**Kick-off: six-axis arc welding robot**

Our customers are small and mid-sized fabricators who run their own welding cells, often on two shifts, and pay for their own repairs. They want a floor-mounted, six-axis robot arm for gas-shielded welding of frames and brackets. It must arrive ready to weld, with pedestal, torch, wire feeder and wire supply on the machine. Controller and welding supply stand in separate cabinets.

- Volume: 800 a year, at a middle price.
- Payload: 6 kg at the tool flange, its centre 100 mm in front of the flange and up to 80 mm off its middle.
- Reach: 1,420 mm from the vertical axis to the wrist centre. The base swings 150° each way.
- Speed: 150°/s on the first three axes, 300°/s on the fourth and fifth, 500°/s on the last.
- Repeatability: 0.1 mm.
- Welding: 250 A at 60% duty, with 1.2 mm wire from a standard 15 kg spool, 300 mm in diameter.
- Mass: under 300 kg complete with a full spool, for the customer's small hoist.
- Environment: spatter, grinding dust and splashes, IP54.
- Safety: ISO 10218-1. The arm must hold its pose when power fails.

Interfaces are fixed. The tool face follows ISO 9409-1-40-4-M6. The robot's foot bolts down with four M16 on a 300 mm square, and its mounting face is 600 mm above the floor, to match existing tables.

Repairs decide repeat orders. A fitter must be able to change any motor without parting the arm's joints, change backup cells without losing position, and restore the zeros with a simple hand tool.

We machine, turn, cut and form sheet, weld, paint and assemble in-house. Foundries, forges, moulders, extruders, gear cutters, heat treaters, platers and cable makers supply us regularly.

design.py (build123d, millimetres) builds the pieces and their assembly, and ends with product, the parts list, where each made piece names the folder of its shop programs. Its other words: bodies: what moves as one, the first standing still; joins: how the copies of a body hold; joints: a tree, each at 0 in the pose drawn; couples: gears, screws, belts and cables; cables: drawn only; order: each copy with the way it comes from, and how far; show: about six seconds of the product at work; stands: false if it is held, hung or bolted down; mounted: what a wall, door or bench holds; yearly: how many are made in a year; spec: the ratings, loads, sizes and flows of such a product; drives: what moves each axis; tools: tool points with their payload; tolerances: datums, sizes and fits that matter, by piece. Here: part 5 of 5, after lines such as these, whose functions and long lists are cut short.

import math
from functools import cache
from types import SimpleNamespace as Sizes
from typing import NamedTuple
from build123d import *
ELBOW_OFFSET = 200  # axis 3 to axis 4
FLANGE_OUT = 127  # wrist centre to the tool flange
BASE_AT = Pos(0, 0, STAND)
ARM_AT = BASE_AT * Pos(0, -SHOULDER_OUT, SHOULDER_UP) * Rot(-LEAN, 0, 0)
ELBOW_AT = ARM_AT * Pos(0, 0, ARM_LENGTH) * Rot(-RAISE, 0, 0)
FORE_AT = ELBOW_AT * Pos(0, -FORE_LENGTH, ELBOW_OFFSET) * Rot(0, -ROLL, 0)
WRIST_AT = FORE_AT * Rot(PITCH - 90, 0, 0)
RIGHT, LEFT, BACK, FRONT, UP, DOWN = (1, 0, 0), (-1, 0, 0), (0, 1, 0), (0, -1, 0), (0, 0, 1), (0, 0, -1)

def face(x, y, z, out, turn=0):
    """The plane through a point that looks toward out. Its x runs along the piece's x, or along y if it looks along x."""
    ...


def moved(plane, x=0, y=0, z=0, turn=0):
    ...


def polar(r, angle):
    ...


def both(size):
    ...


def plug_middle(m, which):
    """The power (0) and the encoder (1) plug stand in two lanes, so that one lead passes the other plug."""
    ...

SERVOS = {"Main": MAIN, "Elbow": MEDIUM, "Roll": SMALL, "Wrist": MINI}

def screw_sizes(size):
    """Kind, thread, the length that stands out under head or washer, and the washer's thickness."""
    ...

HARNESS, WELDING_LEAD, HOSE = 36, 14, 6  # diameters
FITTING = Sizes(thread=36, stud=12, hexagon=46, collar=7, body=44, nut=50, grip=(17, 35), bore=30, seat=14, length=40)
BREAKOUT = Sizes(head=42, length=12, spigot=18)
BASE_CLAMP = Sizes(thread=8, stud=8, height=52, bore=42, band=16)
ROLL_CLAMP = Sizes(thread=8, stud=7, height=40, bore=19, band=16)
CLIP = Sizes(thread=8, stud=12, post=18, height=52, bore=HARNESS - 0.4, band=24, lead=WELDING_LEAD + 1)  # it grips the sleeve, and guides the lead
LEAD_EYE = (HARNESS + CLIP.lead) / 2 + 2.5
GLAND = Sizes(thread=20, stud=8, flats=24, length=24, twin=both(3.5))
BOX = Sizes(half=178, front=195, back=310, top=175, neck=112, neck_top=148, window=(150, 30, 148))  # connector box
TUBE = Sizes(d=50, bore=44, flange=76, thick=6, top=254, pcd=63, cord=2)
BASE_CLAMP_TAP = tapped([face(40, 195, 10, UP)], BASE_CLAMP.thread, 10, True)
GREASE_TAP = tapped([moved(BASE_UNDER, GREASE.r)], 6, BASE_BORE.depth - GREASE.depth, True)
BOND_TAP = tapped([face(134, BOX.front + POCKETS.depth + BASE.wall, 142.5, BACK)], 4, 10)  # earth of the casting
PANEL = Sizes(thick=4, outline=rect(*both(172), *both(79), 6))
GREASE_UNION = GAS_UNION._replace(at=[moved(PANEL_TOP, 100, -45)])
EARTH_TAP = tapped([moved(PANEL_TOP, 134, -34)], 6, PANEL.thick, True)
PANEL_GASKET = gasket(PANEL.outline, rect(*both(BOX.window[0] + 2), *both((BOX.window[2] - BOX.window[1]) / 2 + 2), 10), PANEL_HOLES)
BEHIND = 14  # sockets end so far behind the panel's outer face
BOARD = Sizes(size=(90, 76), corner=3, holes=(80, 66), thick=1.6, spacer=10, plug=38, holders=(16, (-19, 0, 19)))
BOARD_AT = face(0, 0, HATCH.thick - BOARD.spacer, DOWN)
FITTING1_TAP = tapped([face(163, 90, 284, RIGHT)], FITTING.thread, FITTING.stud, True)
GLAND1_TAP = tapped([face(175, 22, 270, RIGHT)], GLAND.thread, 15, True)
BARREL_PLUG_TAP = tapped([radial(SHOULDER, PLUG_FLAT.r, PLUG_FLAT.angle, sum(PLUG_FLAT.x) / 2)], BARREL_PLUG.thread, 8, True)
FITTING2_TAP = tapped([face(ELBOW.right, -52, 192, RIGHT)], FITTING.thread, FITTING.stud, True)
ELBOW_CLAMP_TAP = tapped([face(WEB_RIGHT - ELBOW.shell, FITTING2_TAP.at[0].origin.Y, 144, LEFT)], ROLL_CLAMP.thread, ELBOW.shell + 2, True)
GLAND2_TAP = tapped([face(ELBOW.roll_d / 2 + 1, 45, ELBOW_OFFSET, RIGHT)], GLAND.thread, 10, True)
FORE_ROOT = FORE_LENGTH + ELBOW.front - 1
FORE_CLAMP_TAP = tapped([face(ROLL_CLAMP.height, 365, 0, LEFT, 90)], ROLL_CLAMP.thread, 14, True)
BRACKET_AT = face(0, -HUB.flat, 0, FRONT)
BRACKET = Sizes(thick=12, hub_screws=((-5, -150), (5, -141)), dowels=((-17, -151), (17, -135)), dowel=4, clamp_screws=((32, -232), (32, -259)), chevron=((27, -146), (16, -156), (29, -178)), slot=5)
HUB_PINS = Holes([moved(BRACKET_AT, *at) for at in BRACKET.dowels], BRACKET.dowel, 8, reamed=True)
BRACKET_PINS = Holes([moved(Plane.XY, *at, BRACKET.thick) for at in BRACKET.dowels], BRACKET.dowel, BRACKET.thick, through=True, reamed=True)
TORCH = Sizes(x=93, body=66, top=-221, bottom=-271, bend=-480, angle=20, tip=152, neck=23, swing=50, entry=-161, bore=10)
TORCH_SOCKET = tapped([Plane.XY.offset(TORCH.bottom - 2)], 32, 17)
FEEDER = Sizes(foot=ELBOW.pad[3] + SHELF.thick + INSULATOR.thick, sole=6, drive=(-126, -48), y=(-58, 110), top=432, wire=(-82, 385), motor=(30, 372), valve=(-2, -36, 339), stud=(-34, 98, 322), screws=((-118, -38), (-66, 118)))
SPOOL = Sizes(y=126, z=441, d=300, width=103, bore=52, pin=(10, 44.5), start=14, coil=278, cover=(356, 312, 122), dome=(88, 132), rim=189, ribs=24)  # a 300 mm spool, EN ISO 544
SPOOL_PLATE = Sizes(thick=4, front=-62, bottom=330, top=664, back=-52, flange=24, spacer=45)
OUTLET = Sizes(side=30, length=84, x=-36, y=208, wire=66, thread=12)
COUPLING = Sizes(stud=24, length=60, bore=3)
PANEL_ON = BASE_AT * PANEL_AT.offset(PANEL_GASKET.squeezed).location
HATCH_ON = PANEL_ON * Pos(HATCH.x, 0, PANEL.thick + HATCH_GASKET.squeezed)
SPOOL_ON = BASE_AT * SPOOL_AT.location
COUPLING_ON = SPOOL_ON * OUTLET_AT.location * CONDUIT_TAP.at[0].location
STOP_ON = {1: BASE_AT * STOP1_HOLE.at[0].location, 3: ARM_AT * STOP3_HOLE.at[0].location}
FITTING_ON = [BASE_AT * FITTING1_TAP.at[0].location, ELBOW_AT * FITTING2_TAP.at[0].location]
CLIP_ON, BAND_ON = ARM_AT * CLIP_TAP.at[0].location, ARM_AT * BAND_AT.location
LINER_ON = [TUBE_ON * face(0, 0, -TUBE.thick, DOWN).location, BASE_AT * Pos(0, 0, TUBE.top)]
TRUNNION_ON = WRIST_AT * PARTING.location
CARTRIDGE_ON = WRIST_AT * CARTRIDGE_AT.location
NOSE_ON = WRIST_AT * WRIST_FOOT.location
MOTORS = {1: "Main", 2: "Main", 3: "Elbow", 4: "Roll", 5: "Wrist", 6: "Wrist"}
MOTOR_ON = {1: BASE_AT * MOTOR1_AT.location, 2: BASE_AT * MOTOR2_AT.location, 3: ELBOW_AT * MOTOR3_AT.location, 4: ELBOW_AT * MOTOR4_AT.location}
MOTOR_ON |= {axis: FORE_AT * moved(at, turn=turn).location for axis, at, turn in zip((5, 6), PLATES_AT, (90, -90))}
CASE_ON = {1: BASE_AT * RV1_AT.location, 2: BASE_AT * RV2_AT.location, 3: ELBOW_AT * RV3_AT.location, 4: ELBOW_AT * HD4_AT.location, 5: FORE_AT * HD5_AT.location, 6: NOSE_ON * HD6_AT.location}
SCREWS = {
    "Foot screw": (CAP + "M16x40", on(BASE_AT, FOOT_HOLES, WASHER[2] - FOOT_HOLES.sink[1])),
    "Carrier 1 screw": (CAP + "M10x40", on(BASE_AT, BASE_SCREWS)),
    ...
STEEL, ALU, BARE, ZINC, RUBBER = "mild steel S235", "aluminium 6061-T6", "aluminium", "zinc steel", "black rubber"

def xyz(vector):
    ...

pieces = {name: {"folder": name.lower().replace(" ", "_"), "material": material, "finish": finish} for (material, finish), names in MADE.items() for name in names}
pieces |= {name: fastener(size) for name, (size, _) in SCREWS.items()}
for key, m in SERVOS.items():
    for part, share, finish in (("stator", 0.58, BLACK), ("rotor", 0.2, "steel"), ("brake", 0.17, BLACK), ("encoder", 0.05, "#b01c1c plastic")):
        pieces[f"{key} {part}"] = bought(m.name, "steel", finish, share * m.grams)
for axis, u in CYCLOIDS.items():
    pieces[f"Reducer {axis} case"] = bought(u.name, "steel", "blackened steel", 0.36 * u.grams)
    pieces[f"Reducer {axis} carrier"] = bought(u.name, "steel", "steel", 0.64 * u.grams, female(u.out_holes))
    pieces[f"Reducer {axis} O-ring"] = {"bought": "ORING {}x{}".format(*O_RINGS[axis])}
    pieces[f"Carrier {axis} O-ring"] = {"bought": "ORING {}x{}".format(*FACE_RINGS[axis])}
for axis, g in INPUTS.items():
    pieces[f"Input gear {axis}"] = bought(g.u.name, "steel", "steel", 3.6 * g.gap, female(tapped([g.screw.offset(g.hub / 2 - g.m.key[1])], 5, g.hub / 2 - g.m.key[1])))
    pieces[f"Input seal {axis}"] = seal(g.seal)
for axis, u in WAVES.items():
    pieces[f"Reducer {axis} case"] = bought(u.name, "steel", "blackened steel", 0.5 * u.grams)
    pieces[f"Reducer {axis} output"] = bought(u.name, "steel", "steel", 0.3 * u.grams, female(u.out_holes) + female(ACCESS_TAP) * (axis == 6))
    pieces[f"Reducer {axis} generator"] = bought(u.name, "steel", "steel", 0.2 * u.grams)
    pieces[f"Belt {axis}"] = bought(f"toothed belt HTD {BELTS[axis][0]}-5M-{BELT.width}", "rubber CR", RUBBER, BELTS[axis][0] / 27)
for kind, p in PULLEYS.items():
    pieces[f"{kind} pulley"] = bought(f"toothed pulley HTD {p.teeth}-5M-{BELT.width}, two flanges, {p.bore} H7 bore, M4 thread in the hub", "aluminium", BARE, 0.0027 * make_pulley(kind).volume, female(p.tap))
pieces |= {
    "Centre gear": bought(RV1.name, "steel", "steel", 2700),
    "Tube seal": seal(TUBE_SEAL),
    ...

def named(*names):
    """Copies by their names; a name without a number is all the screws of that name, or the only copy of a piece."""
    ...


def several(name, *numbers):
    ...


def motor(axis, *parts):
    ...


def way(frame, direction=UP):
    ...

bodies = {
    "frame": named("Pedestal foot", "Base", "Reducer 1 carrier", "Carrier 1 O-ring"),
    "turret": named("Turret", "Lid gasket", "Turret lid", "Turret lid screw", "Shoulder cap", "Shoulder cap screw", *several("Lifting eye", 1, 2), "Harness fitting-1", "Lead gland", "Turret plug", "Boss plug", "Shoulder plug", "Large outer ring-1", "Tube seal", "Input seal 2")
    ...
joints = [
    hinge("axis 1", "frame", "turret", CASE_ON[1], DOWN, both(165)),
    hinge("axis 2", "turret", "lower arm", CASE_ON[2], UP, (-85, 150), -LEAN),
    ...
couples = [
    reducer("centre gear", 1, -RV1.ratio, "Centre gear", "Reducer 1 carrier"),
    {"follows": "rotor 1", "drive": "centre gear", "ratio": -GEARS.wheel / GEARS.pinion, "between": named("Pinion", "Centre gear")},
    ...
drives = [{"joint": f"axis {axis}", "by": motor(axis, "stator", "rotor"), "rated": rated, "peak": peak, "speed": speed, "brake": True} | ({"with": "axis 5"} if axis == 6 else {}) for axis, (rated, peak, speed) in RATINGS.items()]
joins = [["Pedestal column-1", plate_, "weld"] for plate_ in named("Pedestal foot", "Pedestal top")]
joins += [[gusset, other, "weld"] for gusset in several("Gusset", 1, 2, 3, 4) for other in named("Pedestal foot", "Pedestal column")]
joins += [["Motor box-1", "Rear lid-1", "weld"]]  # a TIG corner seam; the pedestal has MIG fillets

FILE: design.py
PRESSED = {
    "Battery hatch": several("Standoff", 1, 2, 3, 4),
    "Pedestal top": ["Foot dowel", "Foot diamond pin"],
    "Base": ["Stop pin", "Carrier dowel-1"],
    "Stop pin": ["Stop sleeve"],
    "Guide tube": several("Tube bush", 1, 2),
    "Lower arm": ["Elbow stop pin", *several("Carrier dowel", 2, 3)],
    "Elbow stop pin": ["Elbow stop sleeve"],
    "Turret": ["Tube seal", "Input seal 2"],
    "Centre gear": ["Large inner ring-1"],
    "Elbow housing": ["Input seal 3", "Roll seal"],
    "Wire feeder": ["Stud boot"],
    "Forearm": ["Root dowel"],
    "Wrist body": ["Pitch seal", "Wrist dowel-1"],
    "Trunnion": ["Large inner ring-2", "Cross seal", *several("Small outer ring", 1, 2)],
    "Nose": ["Flange seal"],
    "Torch clamp": ["Torch key"],
    "Bevel cartridge": several("Small outer ring", 3, 4),
    "Cross shaft": several("Small inner ring", 1, 2),
    "Flange shaft": several("Small inner ring", 3, 4),
    "Tool flange": ["Dowel", "Wrist dowel-2"],
    "Torch hub": several("Bracket dowel", 1, 2),
}
joins += [[copy, f"{host}-1", "press"] for host, names in PRESSED.items() for copy in named(*names)]
GLUED = {
    "Turret": ["Large outer ring-1"],
    "Forearm": ["Large outer ring-2"],
    "Base": ["Rating plate"],
    "Shoulder cap": ["Shoulder filter"],
    "Elbow cap": ["Elbow filter"],
    "Elbow housing": ["Cap seal", "Box bead"],
}
joins += [[copy, f"{host}-1", "glue"] for host, names in GLUED.items() for copy in named(*names)]
joins += [["Breakout boot-1", "Harness fitting-2", "press"], ["Torch mount-1", "Torch clamp-1", "clamp"]]


# ---------------------------------------------------------------- order of assembly
def first(*names):
    return [{"put": named(*names)}]


def put(frame, direction, travel, *names):
    return [{"put": [name if name[0] == "@" else copy for name in names for copy in named(name)], "from": way(frame, direction), "travel": travel}]


def steer(frame, moves, *names):
    """Copies that come in round a corner; the moves run from their place outward."""
    return [{"put": named(*names), "path": [way(frame, move) for move in moves]}]


def drive(*names, travel=None):
    """Screws go in along their own axes; those of one direction in one step."""
    ways = {}
    for copy in named(*names):
        name, _, number = copy.rpartition("-")
        size, places = SCREWS[name]
        ways.setdefault((tuple(way(places[int(number) - 1])), travel or screw_sizes(size)[2] + 6), []).append(copy)
    return [{"put": copies, "from": list(direction), "travel": far} for (direction, far), copies in ways.items()]


def group(name, *moves):
    return [{"group": name, "steps": [step for move in moves for step in move]}]


def stop(axis, name):
    return group(name.lower(), first(f"{name} pin"), put(STOP_ON[axis], DOWN, 90, f"{name} sleeve"))


def bevel_unit(number, housing, shaft, frame, *more):
    """The outer bearing is pressed onto the shaft by its inner ring, and into the housing by its outer ring; the inner bearing follows under a flat mandrel that bears on both rings."""
    return group(shaft.lower(), first(shaft), put(frame, DOWN, 70, *bearing("Small", 2 * number))) + group(
        housing.lower(), first(housing), put(frame, UP, 80, f"@{shaft.lower()}"), put(frame, DOWN, 30, *bearing("Small", 2 * number - 1)),
        put(frame, DOWN, 20, f"Mitre gear-{number}"), drive(f"Bevel set screw-{number}", travel=15), *more,
    )


def belt(axis):
    return [{"put": [f"Belt {axis}-1"], "in_place": "wound"}]


def whole_motor(axis):
    return motor(axis, "stator", "rotor", "brake", "encoder")


def bearing(size, number):
    return f"{size} outer ring-{number}", f"{size} inner ring-{number}"


def wave_unit(axis):
    return [f"Reducer {axis} {part}" for part in ("case", "output", "generator")]


def geared_motor(axis, gear, screw):
    return group(f"motor {axis}", first(*whole_motor(axis)), put(MOTOR_ON[axis], UP, 70, gear), drive(screw, travel=15))


def belted_motor(axis, plate_, pulley_):
    at = MOTOR_ON[axis]
    return group(f"motor {axis}", first(*whole_motor(axis)), put(at, UP, 40, plate_), drive(f"Motor {axis} screw"), put(at, UP, 25, pulley_), drive(f"Motor pulley set screw-{axis - 3}", travel=20))


order = [
    *first("Pedestal foot"),
    *put(BASE_AT, UP, 20, "Pedestal column"),
    *put(BASE_AT, UP, 600, *several("Gusset", 1, 2, 3, 4)),
    *put(BASE_AT, UP, 20, "Pedestal top"),
    *put(BASE_AT, UP, 20, "Foot dowel", "Foot diamond pin"),
    *geared_motor(1, "Pinion", "Pinion set screw"),
    *geared_motor(2, "Input gear 2", "Input set screw-1"),
    *group("reducer 1", first("Reducer 1 case", "Reducer 1 carrier", "Centre gear"), put(BASE_AT, UP, 20, *bearing("Large", 1))),
    *group(
        "turret", first("Turret"), put(BASE_AT, DOWN, 40, "Reducer 1 O-ring"), put(BASE_AT, DOWN, 90, "@reducer 1"), drive("Case 1 screw"),
        put(BASE_AT, UP, 230, "Tube seal"), put(BASE_AT, UP, 230, "Seal retainer"), drive("Retainer screw", "Turret plug"), put(BASE_AT, BACK, 15, "Relief valve"),
        steer(BASE_AT, [(-45, 0, 0), (0, 25, 0), (0, 0, 160)], "Turret clamp"), put(BASE_AT, UP, 280, "@motor 1"), drive("Motor 1 screw"),
        put(BASE_AT, RIGHT, 70, "Reducer 2 O-ring"), put(BASE_AT, RIGHT, 70, "Reducer 2 case", "Reducer 2 carrier"), drive("Case 2 screw"),
        put(BASE_AT, LEFT, 160, "Input seal 2"), drive("Shoulder plug", travel=140), put(BASE_AT, LEFT, 330, "@motor 2"), drive("Motor 2 screw"),
        put(BASE_AT, UP, 25, *several("Lifting eye", 1, 2)), put(BASE_AT, RIGHT, 20, "Harness fitting-1", "Lead gland"), drive("Boss plug"), put(BASE_AT, DOWN, 10, "Carrier 1 O-ring"),
        put(BASE_AT * BARREL_PLUG_TAP.at[0].location, UP, 15, "Barrel plug"),
    ),
    *group(
        "panel", first("Connector panel"), put(PANEL_ON, UP, 25, "Socket", "Signal socket", "Welding socket", "Gas union", "Grease nipple"),
        drive("Socket screw", "Earth screw"), put(PANEL_ON, DOWN, 20, "Socket nut", "Earth nut", *several("Union nut", 1, 2)),
    ),
    *group("hatch", first("Battery hatch"), put(HATCH_ON, UP, 15, *several("Standoff", 1, 2, 3, 4)), put(HATCH_ON, DOWN, 20, "Battery board"), drive("Board screw")),
    *group("guide tube", first("Guide tube"), *(put(at, UP, 20, f"Tube bush-{k + 1}") for k, at in enumerate(LINER_ON))),
    # The leads of motors 1 and 2 hang on the panel, and their plugs go up the guide tube one by one. The panel is opened again for the ends of the harness.
    *stop(1, "Stop"),
    *group(
        "base", first("Base"), put(STOP_ON[1], UP, 55, "@stop"), put(BASE_AT, UP, 60, "Carrier dowel-1"), put(BASE_AT, LEFT, 10, "Rating plate"), steer(BASE_AT, [(0, 0, 12), (0, 65, 0), (0, 0, 20), (0, 80, 0)], "Base clamp"),
        put(BASE_AT, UP, 90, "@turret"), drive("Carrier 1 screw"), put(BASE_AT, DOWN, 110, "Tube O-ring", "Grease fitting"), put(BASE_AT, DOWN, 270, "@guide tube"), drive("Tube screw"),
        drive("Bond screw", travel=90), put(BASE_AT, BACK, 20, "Panel gasket"), put(BASE_AT, BACK, 40, "@panel"), drive("Panel screw"),
        put(BASE_AT, BACK, 20, "Hatch gasket"), put(BASE_AT, BACK, 50, "@hatch"), drive("Hatch screw"), put(BASE_AT, UP, 40, "Connector hood"), drive("Hood screw"),
    ),
    *put(BASE_AT, UP, 20, "@base"),
    *(step for name in ("Foot washer", "Foot screw") for side, numbers in ((-1, (1, 2)), (1, (3, 4))) for step in steer(BASE_AT, [(0, 0, 50), (side * 150, 0, 0)], *several(name, *numbers))),
    *stop(3, "Elbow stop"),
    *group(
        "lower arm", first("Lower arm"), put(ARM_AT, FRONT, 20, "Buffer-1"), put(ARM_AT, BACK, 20, "Buffer-2"), drive("Buffer screw", travel=45), put(STOP_ON[3], UP, 55, "@elbow stop"), drive("Sling plug"), drive("Hub plug", travel=135),
        put(ARM_AT, LEFT, 20, *several("Carrier dowel", 2, 3)), put(CLIP_ON, UP, 20, "Harness clip"),
    ),
    *put(BASE_AT, RIGHT, 10, "Carrier 2 O-ring"),
    *put(BASE_AT, RIGHT, 40, "@lower arm"),
    *drive("Carrier 2 screw"),
    *geared_motor(3, "Input gear 3", "Input set screw-2"),
    *belted_motor(4, "Roll motor plate", "Roll motor pulley"),
    *group("reducer 4", first(*wave_unit(4)), put(CASE_ON[4], DOWN, 25, "Roll pulley"), drive("Roll pulley set screw", travel=20)),
    *group(
        "elbow", first("Elbow housing"), put(ELBOW_AT, RIGHT, 70, "Reducer 3 O-ring"), put(ELBOW_AT, RIGHT, 70, "Reducer 3 case", "Reducer 3 carrier"), drive("Case 3 screw"),
        put(ELBOW_AT, LEFT, 70, "Input seal 3"), drive("Elbow plug", travel=60), put(ELBOW_AT, LEFT, 150, "@motor 3"), drive("Motor 3 screw"),
        steer(ELBOW_AT, [(-25, 0, 0), (0, 40, 0), (0, 0, 56), (0, 140, 0)], "Roll clamp-1"), put(ELBOW_AT, FRONT, 90, "@reducer 4"), drive("Case 4 screw"), put(ELBOW_AT, FRONT, 20, "Roll seal"),
        put(ELBOW_AT, BACK, 180, "@motor 4"), belt(4), drive("Plate 4 screw"), put(ELBOW_AT, RIGHT, 20, "Harness fitting-2", "Twin gland"), drive("Tooling plug"), put(ELBOW_AT, RIGHT, 10, "Carrier 3 O-ring"),
    ),
    *put(BASE_AT, LEFT, 40, "@elbow"),
    *drive("Carrier 3 screw", travel=135),
    *put(ARM_AT, FRONT, 20, *several("Zero plate", 1, 2)),
    *drive("Zero plate screw"),
    # The harness is drawn, bare contacts first, out of the elbow's fitting, through its sleeve and the turret's fitting, and down the guide tube, until its boot seats.
    *steer(ELBOW_AT, [(-44, 0, 0), (0, 40, 0), (-30, 0, 0), (0, 140, 0)], "Breakout boot"),
    *put(ELBOW_AT, FRONT, 100, "Cable sleeve"),
    *group("forearm", first("Forearm"), put(FORE_AT, BACK, 15, "Root dowel"), drive("Root plug"), steer(FORE_AT, [(-14, 0, 0), (0, -110, 0), (120, 0, 0)], "Roll clamp-2")),
    *put(ELBOW_AT, FRONT, 20, "@forearm"),
    *steer(FORE_AT, [(0, -400, 0), (0, 0, 120)], "Root screw"),
    *(step for name in ("Fork gasket", "Fork lid") for step in steer(FORE_AT, [(0, -20, 0), (0, 0, 130)], name)),
    *drive("Fork lid screw"),
    *group("wrist body", first("Wrist body"), put(WRIST_AT, LEFT, 30, "Pitch seal", "Wrist dowel-1"), drive("Wrist plug")),
    *put(WRIST_AT, DOWN, 140, "@wrist body"),
    *group("reducer 5", first(*wave_unit(5)), put(FORE_AT, LEFT, 20, "Wrist pulley-3"), drive("Wrist pulley set screw-1", travel=20)),
    *put(FORE_AT, LEFT, 60, "@reducer 5"),
    *drive("Case 5 screw", "Wrist screw"),
    *bevel_unit(2, "Bevel cartridge", "Flange shaft", CARTRIDGE_ON),
    *put(WRIST_AT, DOWN, 80, "@bevel cartridge"),
    *drive("Cartridge screw"),
    *group("nose", first("Nose"), put(NOSE_ON, DOWN, 50, *wave_unit(6)), drive("Case 6 screw"), put(NOSE_ON, UP, 15, "Flange seal"), put(NOSE_ON, DOWN, 15, "Nose O-ring")),
    *put(NOSE_ON, UP, 30, "@nose"),
    *drive("Nose screw"),
    *drive("Generator screw", travel=35),
    *drive("Access plug"),
    *group("tool flange", first("Tool flange"), put(NOSE_ON, UP, 15, "Dowel"), put(NOSE_ON, DOWN, 15, "Wrist dowel-2", "Flange O-ring")),
    *put(NOSE_ON, UP, 20, "@tool flange"),
    *drive("Flange screw"),
    *bevel_unit(
        1, "Trunnion", "Cross shaft", TRUNNION_ON, put(TRUNNION_ON, UP, 30, "Cross seal"), put(TRUNNION_ON, DOWN, 30, "Trunnion O-ring"),
        put(TRUNNION_ON, UP, 20, "Wrist pulley-4"), drive("Wrist pulley set screw-2", travel=20),
    ),
    *put(TRUNNION_ON, UP, 60, "@trunnion"),
    *drive("Trunnion screw"),
    *put(TRUNNION_ON, UP, 40, *bearing("Large", 2)),
    *belted_motor(5, "Wrist motor plate-1", "Wrist pulley-1"),
    *belted_motor(6, "Wrist motor plate-2", "Wrist pulley-2"),
    *put(FORE_AT, LEFT, 130, "@motor 5"),
    *put(FORE_AT, RIGHT, 130, "@motor 6"),
    *belt(5),
    *belt(6),
    *drive("Plate 5 screw", "Plate 6 screw"),
    *(step for name in ("Cover gasket", "Side cover") for number, side in ((1, LEFT), (2, RIGHT)) for step in put(FORE_AT, side, 30, f"{name}-{number}")),
    *put(ELBOW_AT, FRONT, 20, "Belt gasket"),
    *put(ELBOW_AT, FRONT, 20, "Belt lid"),
    {"put": named("Cap seal"), "in_place": "wound"},
    *(step for name in ("Shoulder", "Elbow") for step in group(f"{name.lower()} cap", first(f"{name} cap"), put(BASE_AT, RIGHT, 220, f"{name} filter"))),
    *put(ELBOW_AT, LEFT, 160, "@elbow cap"),
    *put(ELBOW_AT, BACK, 20, "Rear gasket"),
    *group("motor cover", first("Motor box"), put(ELBOW_AT, BACK, 20, "Rear lid")),
    *put(ELBOW_AT, BACK, 190, "@motor cover"),
    *put(BASE_AT, LEFT, 100, "Shoulder gasket"),
    *put(BASE_AT, LEFT, 100, "@shoulder cap"),
    *put(BASE_AT, UP, 20, "Lid gasket"),
    *put(BASE_AT, UP, 20, "Turret lid"),
    *drive("Left cover screw", "Right cover screw", "Belt lid screw", "Motor box screw", "Rear lid screw", "Elbow cap screw", "Shoulder cap screw", "Turret lid screw"),
    {"put": named("Box bead"), "in_place": "poured"},
    *put(BASE_AT, RIGHT, 40, "Harness band"),
    *put(ELBOW_AT, UP, 20, "Feeder shelf"),
    *drive("Shelf screw"),
    *put(ELBOW_AT, UP, 20, "Feeder insulator"),

    *put(ELBOW_AT, UP, 20, "Wire feeder", "Feeder window"),
    *put(ELBOW_AT, UP, 20, *several("Insulating bush", 1, 2, 3, 4)),
    *drive("Feeder screw", "Window screw"),
    *put(ELBOW_AT, RIGHT, 20, "Stud boot"),
    *group("spool holder", first("Spool plate"), put(SPOOL_ON, UP, 20, "Spool spindle", "Spool hub", "Conduit block"), drive("Spindle screw", "Block screw"), put(BASE_AT, UP, 30, "Conduit coupling")),
    *put(SPOOL_ON, UP, 20, *several("Spool spacer", 1, 2, 3, 4)),
    *put(SPOOL_ON, UP, 20, "@spool holder"),
    *drive("Spool plate screw"),
    *put(SPOOL_ON, UP, 130, "Spool", "Wire coil"),
    *put(SPOOL_ON, UP, 20, "Spool nut"),
    *put(SPOOL_ON, UP, 140, "Spool cover"),
    *drive("Spool cover screw"),
    *put(WRIST_AT, DOWN, 20, "Torch hub"),
    *drive("Hub screw"),
    *put(WRIST_AT, FRONT, 15, *several("Bracket dowel", 1, 2)),
    *group(
        "torch", first("Torch clamp"), put(WRIST_AT, FRONT, 20, "Torch key"), put(WRIST_AT, UP, 80, "Torch mount"), drive("Pinch screw"), put(WRIST_AT, DOWN, 25, "Torch neck"),
        put(WRIST_AT, FRONT, 20, "Clamp plate", "Torch bracket"), drive("Clamp plate screw", *several("Bracket screw", 3, 4)),
    ),
    *put(WRIST_AT, FRONT, 120, "@torch"),
    *drive(*several("Bracket screw", 1, 2)),
]


# ---------------------------------------------------------------- cables
# Supply rails. All come from the cabinet, through the two sockets of the connector panel.
#   Motor power: 3 x 220 V from six servo stages. Motors 1 and 2 draw 7.6 A and 23 A at peak, on 1.5 mm2 and the eight 40 A contacts. Motor 3 draws 4.2 A and 13 A on 0.75 mm2,
#     motor 4 1.6 A and 5 A, motors 5 and 6 1.1 A and 3.3 A, on 0.5 mm2, all on the sixteen 16 A contacts. Each power lead also holds its motor's earth and brake cores.
#   Brakes: 24 V, 2.9 A in all, on the twelve 10 A contacts, from the brake output of each servo stage. Each stage trips on overload. The stop buttons of cabinet and pendant drop both contactors: drives off, brakes on.
#   Encoders: 5 V, 0.15 A each, and one serial pair to each servo stage, in the encoder leads; 3.6 V standby from the battery board, through the signal socket.
#   Feeder: 24 V 4 A for its motor and valve, and the pairs of its encoder and of the collision sensor, through the signal socket and the feeder lead. The sensor's pair goes on in the torch cable.
# The welding supply and the gas bottle have their own inlets.
#   Welding: 280 A at 60% duty on 50 mm2, through the welding socket and the welding lead to the feeder's stud, and on through the torch cable. It returns through the work.
#   Gas: 15 litres a minute, through the gas union and the gas hose to the feeder's valve, and on through the torch cable.
# The leads of motors 1 and 2 end in the turret. One harness, made and tested on the bench, runs unbroken from the panel to motors 3 to 6 and the feeder
#   It is a power trunk, a signal trunk and the gas hose, in one sleeve between turret and elbow, and ten leads from its boot on. Its crimped contacts are clipped into the panel's inserts when it is threaded.
#   What twists is torsion cable for 360 degrees a metre. It lies free for 470 or more between the clamps of axis 1, and for 500 or more between those of axis 4.
#   The sleeve has 680 from the turret to its clip and 740 on to the elbow, so that it bends at three diameters or more throughout the ranges of axes 2 and 3.
def spots(body, frame, *points):
    return [(body, (frame * Pos(point)).position) for point in points]


def along(body, frame, point, direction):
    return [body, xyz((frame * Pos(point)).position), way(frame, Vector(direction).normalized())]


def laid(d, corners):
    """The stations of a lead that runs straight between its corners, and bends round each at over three diameters, or at the radius that the corner gives."""
    runs = [(b[1] - a[1]).normalized() for a, b in zip(corners, corners[1:])]
    stations = [(*corners[0], runs[0])]
    for (body, corner, *radius), before, after in zip(corners[1:], runs, runs[1:]):
        back = max([3.4 * d, *radius]) * math.tan(math.radians(before.get_angle(after)) / 2)
        stations += [(body, corner - before * back, before), (body, corner + after * back, after)] if back > 0.5 else [(body, corner, after)]
    return [[body, xyz(point), xyz(run)] for body, point, run in (*stations, (*corners[-1], runs[-1]))]


def cable(d, through, finish=RUBBER):
    return {"d": d, "finish": finish, "through": through}


def plug(body, axis, which, side):
    """The face of a motor's power (0) or encoder (1) plug that looks toward side, in the motor's coordinates."""
    m = SERVOS[MOTORS[axis]]
    middle, half = plug_middle(m, which), m.plug[0] / 2
    size = half if side[2] else half - 2 * which if side[0] else middle.Y - m.flange / 2
    return spots(body, MOTOR_ON[axis], middle + Vector(side) * size)


def up_the_tube(x, z, lane):
    """From a socket's back through the clamp of the base, and in a slack bow up the guide tube; lane is its place in the bundle."""
    (u, v), clamp = lane, BASE_CLAMP_TAP.at[0].offset(BASE_CLAMP.height).origin
    held = [clamp + (u, y, v) for y in (33, -23)]
    (foot,) = spots("frame", BASE_AT, (u, v, BOW.z + v))
    under = spots("frame", BASE_AT, (x, SOCKET_BACK, z), (x, SOCKET_BACK - 26, z), *held, (u, BOW.r + 16, BOW.z + v))
    return [*under, (*foot, BOW.r - v), *spots("frame", BASE_AT, (u, v, 150)), *in_turret((u, v, TUBE.top - 20))]


def in_turret(*points):
    return spots("turret", BASE_AT, *points)


def in_elbow(*points):
    return spots("elbow", ELBOW_AT, *points)


def bent(r, corners):
    return [(*corner, r) for corner in corners]


def free(body, frame, *points):
    return [[body, xyz(point)] for body, point in spots(body, frame, *points)]


def through_band(at, beside=0):
    """Straight through a band beside the lower arm, or through its eye."""
    return [along("lower arm", at, (beside, 0, z), UP) for z in both(CLIP.band / 2)]


def curve(body, frame, *stations):
    """Each station is a point and the direction there."""
    return [along(body, frame, *station) for station in stations]


def to_main_motor(x, z, lane, *points):
    """On from the guide tube through the clamp of the turret."""
    return up_the_tube(x, z, lane) + in_turret((*lane, points[0][2]), *points)


def to_outlet(x, z, lane, top, r, end):
    """On through the clamp of the turret, in an arch down its right wall, and out."""
    return up_the_tube(x, z, lane) + in_turret((*lane, top[2]), top) + bent(r, in_turret((top[0], end.Y, end.Z))) + in_turret(end)


def trunk(d, finish, x, z, lane, top, r, place):
    """From the panel to the boot; place is its y and z in the turret's fitting, which it keeps along the sleeve."""
    stations, side = laid(d, to_outlet(x, z, lane, top, r, FITTING1_TAP.at[0].origin + (0, *place))), Vector(BACK)
    for body, point, run in (*OUTER_HARNESS, along("elbow", FITTING_ON[1], (0, 0, BREAKOUT.spigot - FITTING.stud), DOWN)):
        run = Vector(run)
        side = (side - run * side.dot(run)).normalized()
        stations.append([body, xyz(Vector(point) + side * place[0] + run.cross(side) * place[1]), xyz(run)])
    return cable(d, stations, finish)


def from_boot(place, *points):
    """From its place (y, z) on the back of the boot."""
    start = FITTING2_TAP.at[0].origin + (-FITTING.stud - BREAKOUT.length, *place)
    return in_elbow(start, (points[0], start.Y, start.Z), *points[1:])


def to_feeder(place, lane, *points):
    """Out of the elbow by one hole of the twin gland."""
    outlet = GLAND2_TAP.at[0].origin - (0, lane, 0)
    return from_boot(place, 30 + lane, *((x, outlet.Y, outlet.Z) for x in (30 + lane, 132 - lane)), *points)


def to_wrist(x, z, *points):
    """Down through the clamp of the elbow, in a loop onto axis 4, and through the sleeve and the clamp of the forearm; (x, z) is its place in the bundle."""
    clamp, ahead = ELBOW_CLAMP_TAP.at[0].offset(ROLL_CLAMP.height).origin + (x, -z, 0), FORE_CLAMP_TAP.at[0].origin.Y - 20
    loop = in_elbow((clamp.X, clamp.Y, LOOP.z - z), (clamp.X, LOOP.y + z, LOOP.z - z), (x, LOOP.y + z, ELBOW_OFFSET + z))
    return from_boot((-z, -8 - x), clamp.X) + bent(LOOP.r + z, loop) + in_elbow((x, -70, ELBOW_OFFSET + z)) + spots("forearm", FORE_AT, (x, FORE_ROOT - 20, z), (x, ahead, z), *points)


def tie(station, toward, eye=True):
    """A cable tie round the harness at one of its stations; with eye it takes in the welding lead."""
    body, point, run = station
    at, big, small = Plane(point, x_dir=toward, z_dir=run).location, HARNESS / 2 + TIE / 2, WELDING_LEAD / 2 + TIE / 2
    loop = [(0, big, a) for a in range(60, 301, 60)] + ([(TIED, small, a) for a in (-60, 0, 60)] if eye else [(0, big, 0)])
    return cable(TIE, [along(body, at, (x + polar(r, a)[0], polar(r, a)[1], 0), (*polar(1, a + 90), 0)) for x, r, a in loop + loop[:1]])


POWER, SIGNAL, EARTH = "#d8611c rubber", "#5a5e63 rubber", "#9ab82a rubber"
TRUNKS = Sizes(power=15, signal=12)  # diameters
BOW = Sizes(z=30, r=57)  # of the bundle under the guide tube
INSIDE, (EARTH_X, EARTH_Y, _) = PANEL.thick - BEHIND, EARTH_TAP.at[0].origin
SOCKET_BACK = BOX.back + PANEL_GASKET.squeezed + INSIDE
LOOP = Sizes(y=58, z=102, r=30)  # of the wrist's leads in the elbow
TIE, TIED = 2.5, (HARNESS + WELDING_LEAD) / 2
CLIP_BAND = CLIP_ON * face(0, 0, CLIP.height, LEFT).location
LEADS = [
    (10, POWER, to_main_motor(42, 76, (-11, 9), (-76, 54, 405), (-76, 109, 405)) + plug("turret", 1, 0, DOWN)),
    (6, SIGNAL, to_main_motor(-4, 104, (-17, 2), (-70, 40, 430), (-70, 80, 430))),
    (10, POWER, to_main_motor(42, 58, (-9, -11), (-56, -45, 409), (-60, -94, 409)) + plug("turret", 2, 0, UP)),
    (6, SIGNAL, to_main_motor(-4, 80, (-16, -5), (-68, -40, 389), (-72, -99, 389)) + plug("turret", 2, 1, UP)),
    (HOSE, RUBBER, spots("frame", PANEL_ON * GREASE_UNION.at[0].location, (0, 0, -BEHIND), (0, 0, -40)) + spots("frame", BASE_AT, (82, 170, 40)) + spots("frame", BASE_AT * GREASE_TAP.at[0].location, (0, 0, 58), (0, 0, BEHIND))),  # grease hose
    (4, RUBBER, spots("frame", HATCH_ON * BOARD_AT.location, (BOARD.plug, 0, BOARD.thick), (BOARD.plug, 0, 48)) + spots("frame", PANEL_ON, (-130, 10, -55), (-130, -40, -55), (-12, -30, -50), (-12, -30, INSIDE))),  # battery lead, slack enough to lift the hatch out
    (4, EARTH, spots("frame", PANEL_ON, (60, EARTH_Y, INSIDE), (60, EARTH_Y, -30), (EARTH_X, EARTH_Y, -30), (EARTH_X, EARTH_Y, -8))),  # from the power socket to the earth stud
    (4, EARTH, spots("frame", PANEL_ON, (EARTH_X, EARTH_Y - 4, -5.2), (EARTH_X, EARTH_Y - 4, -18)) + spots("frame", BASE_AT * BOND_TAP.at[0].location, (0, 0, 20), (0, 0, 4))),  # and on to the casting
    (8, POWER, from_boot((12, -3), 44, (-8, -6, 135), (-8, -6, 47)) + plug("elbow", 3, 0, UP)),
    (5, SIGNAL, from_boot((12, -11), 62, (-10, 8, 125), (-10, 8, 44)) + plug("elbow", 3, 1, UP)),
    (7, POWER, from_boot((-5, 7), 60, (20, -26, 228), (-88, -18, 228), (-112, 17, 237)) + plug("elbow", 4, 0, RIGHT)),
    (5, SIGNAL, from_boot((5, 12), 64, (24, -14, 218), (-88, -10, 218), (-104, 60, 234)) + plug("elbow", 4, 1, RIGHT)),
    (7, POWER, to_wrist(4, 4, (1, 312, 32), (0.8, 175, 32)) + plug("forearm", 5, 0, LEFT)),
    (5, SIGNAL, to_wrist(4, -4, (14, 310, -30), (14, 260, -40), (14, 177, -40), (14, 177, -5)) + plug("forearm", 5, 1, UP)),
    (7, POWER, to_wrist(-4, 4, (-16.8, 320, 3)) + plug("forearm", 6, 0, BACK)),
    (5, SIGNAL, to_wrist(-4, -4, (-26, 324, -5), (-26, 298, -5)) + plug("forearm", 6, 1, UP)),
    (6, RUBBER, to_feeder((11, 5), GLAND.twin[1], (128.5, *FEEDER.motor), (74, *FEEDER.motor))),  # feeder lead
    (HOSE, RUBBER, to_feeder((3.5, 4), GLAND.twin[0], (135.5, 48.5, 306), (40, *FEEDER.valve[1:]), FEEDER.valve)),  # gas hose
]
LOW_TIE, HIGH_TIE = along("turret", BASE_AT, (386, -167, 336), (-3.5, -3.5, 9)), along("elbow", ELBOW_AT, (222, -45, 165), (-7.5, -1, 5.5))
LEAD_SIDE = Vector(9, 0, 3.5).normalized()  # of the welding lead under the lower tie
OUTER_HARNESS = [
    *(along("turret", FITTING_ON[0], (0, 0, z), UP) for z in (FITTING.seat, FITTING.length)),
    *curve("turret", BASE_AT, ((316, 78, 242), (8, -3.5, -5)), ((395, 2, 222), (4.5, -9.5, 1)), ((412, -101, 262), (-1, -8.5, 5.5))),
    LOW_TIE, along("turret", BASE_AT, (336, -166, 426), (-4.5, 3.5, 7)), *through_band(CLIP_BAND),
    *curve("lower arm", ARM_AT, ((324, 13, 235), (-2, 3.5, 9)), ((306, 29, 365), (-1, 0, 10))), along("lower arm", BAND_ON, (0, 0, 0), UP),
    along("elbow", ELBOW_AT, (305, -26, 61), (-2.5, -2, 9.5)), HIGH_TIE,
    *(along("elbow", FITTING_ON[1], (0, 0, z), DOWN) for z in (FITTING.length, FITTING.seat)),
]
CONDUIT_START = [along("turret", COUPLING_ON, (0, 0, COUPLING.length), UP), along("turret", BASE_AT, (-300, 108, 820), (-1, -1.1, 0.9))]
cables = [cable(d, laid(d, corners), finish) for d, finish, corners in LEADS]
cables += [
    trunk(TRUNKS.power, POWER, 61, 76, (13, 0), (92, 58, 421), 51, (-6.5, -1)),  # for motors 3 to 6
    trunk(TRUNKS.signal, SIGNAL, 4, 122, (6.5, 12.5), (93, 75, 421), 51, (7.5, -1)),  # for their encoders and the feeder
    trunk(HOSE, RUBBER, 100, 105, (0, 0), (104, 70, 434), 32, (1.5, 10.5)),  # gas hose
    cable(HARNESS, OUTER_HARNESS),  # their sleeve
    cable(WELDING_LEAD, [  # welding lead
        *laid(WELDING_LEAD, to_outlet(108, 67, (4.5, -12.5), (97, 21, 417), 48, GLAND1_TAP.at[0].origin + (GLAND.length, 0, 0))),
        *curve("turret", BASE_AT, ((292, 30, 259), (9.5, -0.5, -3)), ((347, -52, 201), (-1.5, -9.5, -3)), ((365, -157, 192), (6, -7.5, 3.5)), ((418, -175, 254), (3, 2.5, 10))),
        [LOW_TIE[0], xyz(Vector(LOW_TIE[1]) + LEAD_SIDE * TIED), LOW_TIE[2]], *curve("turret", BASE_AT, ((375, -166, 409), (-6, 4.5, 6.5)), ((338, -132, 442), (-6, 6, 5.5))),
        *through_band(CLIP_BAND, LEAD_EYE), *free("lower arm", ARM_AT, (320, 42, 232), (302, 58, 365)), *through_band(BAND_ON, LEAD_EYE),
        *free("elbow", ELBOW_AT, (290, 12, 60), (248, 4, 160), (228, 4, 275), (195, 35, 360), (90, 96, 340)), *(along("elbow", ELBOW_AT, Vector(FEEDER.stud) + (x, 0, 0), LEFT) for x in (14, 0)),
    ]),
    tie(LOW_TIE, LEAD_SIDE),
    tie(HIGH_TIE, Vector(HIGH_TIE[2]).cross(Vector(UP)), False),
    cable(42, [  # torch cable
        along("elbow", ELBOW_AT, (FEEDER.wire[0], FEEDER.y[0] - 16, FEEDER.wire[1]), FRONT),
        *free("elbow", ELBOW_AT, (-62, -175, 378), (10, -212, 330), (100, -225, 268), (190, -258, 228)),
        *free("flange", WRIST_AT, (245, 280, -165), (278, 210, -112), (275, 145, -48), (210, 85, -5), (130, 28, -30)), along("flange", WRIST_AT, (TORCH.x, 0, TORCH.entry), DOWN),
    ]),
    cable(8, [along("flange", WRIST_AT, (TORCH.x, 0, z), DOWN) for z in (TORCH.entry, TORCH.bottom - 2 - TORCH_SOCKET.drilled)]),  # wire liner, gas and sensor pair, to the neck
    cable(1.2, [  # welding wire, from the coil into the conduit
        along("turret", SPOOL_ON, (*polar(SPOOL.coil / 2 + 0.6, 140), SPOOL_PLATE.thick + OUTLET.wire), (*polar(1, 50), 0)),
        *(along("turret", COUPLING_ON, (0, 0, z), UP) for z in (-OUTLET.side, COUPLING.length)),
    ], "copper"),
    cable(14, CONDUIT_START),  # kink guard of the conduit
    cable(9, [  # wire conduit, 2 m: its ends part by 1.46 m at most
        *CONDUIT_START,
        *free("turret", BASE_AT, (-425, -30, 882), (-530, -85, 900), (-615, -60, 888), (-632, 60, 864), (-580, 260, 846), (-500, 455, 840), (-348, 640, 883)),
        *free("elbow", BASE_AT, (-205, 715, 951), (-118, 665, 1023), (-82, 550, 1085)), along("elbow", ELBOW_AT, (FEEDER.wire[0], FEEDER.y[1] + 26, FEEDER.wire[1]), FRONT),
    ]),
]

PIN_POSITION = 0.02  # the zone of a reamed dowel hole


def pinned(seat, holes):
    """The bands of the two dowel holes of the torch bracket, which are reamed in one set-up in each piece."""
    features = [{"at": xyz(p.offset(-holes.depth / 2).origin), "size": "H7", "position": PIN_POSITION} for p in holes.at]
    between = [sum(pair) / 2 for pair in zip(*BRACKET.dowels)]
    return {"general": "ISO 2768-mK", "datums": [xyz(moved(seat, *between).origin)], "features": features}


tolerances = {"Torch hub": pinned(BRACKET_AT, HUB_PINS), "Torch bracket": pinned(Plane.XY, BRACKET_PINS)}

product = {
    "name": "Six-axis arc welding robot, 6 kg, 1,420 mm",
    "yearly": 800,
    "pieces": pieces,
    "bodies": bodies,
    "joins": joins,
    "joints": joints,
    "couples": couples,
    "drives": drives,
    "tools": [{"on": "Tool flange-1", "at": xyz((WRIST_AT * Pos(0, 0, -FLANGE_OUT)).position), "payload_kg": 6}],
    "cables": cables,
    "order": order,
    "tolerances": tolerances,
    "show": [
        {"move": {"axis 1": -35, "axis 2": 62, "axis 3": 8, "axis 5": -72, "axis 6": 60}, "seconds": 1.5},
        {"move": {"axis 1": 25, "axis 2": 56, "axis 3": 18, "axis 4": 25, "axis 5": -76, "axis 6": -20, "spool": -140}, "seconds": 2, "steady": True},
        {"move": {"axis 1": 60, "axis 2": 35, "axis 3": 5, "axis 4": -60, "axis 5": -135, "axis 6": -90}, "seconds": 1.3},
        {"move": {f"axis {axis}": 0 for axis in MOTORS}, "seconds": 1.2},
    ],
    "stands": False,
    "mounted": ["Pedestal foot-1"],  # by four M16 floor anchors, which aren't drawn
    # IP54: the motors are IP65 and have sealant under their flanges, the vents have filter mats, and every lid, cap and axis has its gasket or seal.
    "spec": {"grams": 256000, "ip": 54, "mates": [["Tool flange-1", "PCD 40"], ["Base-1", "holes 300"]]},
}
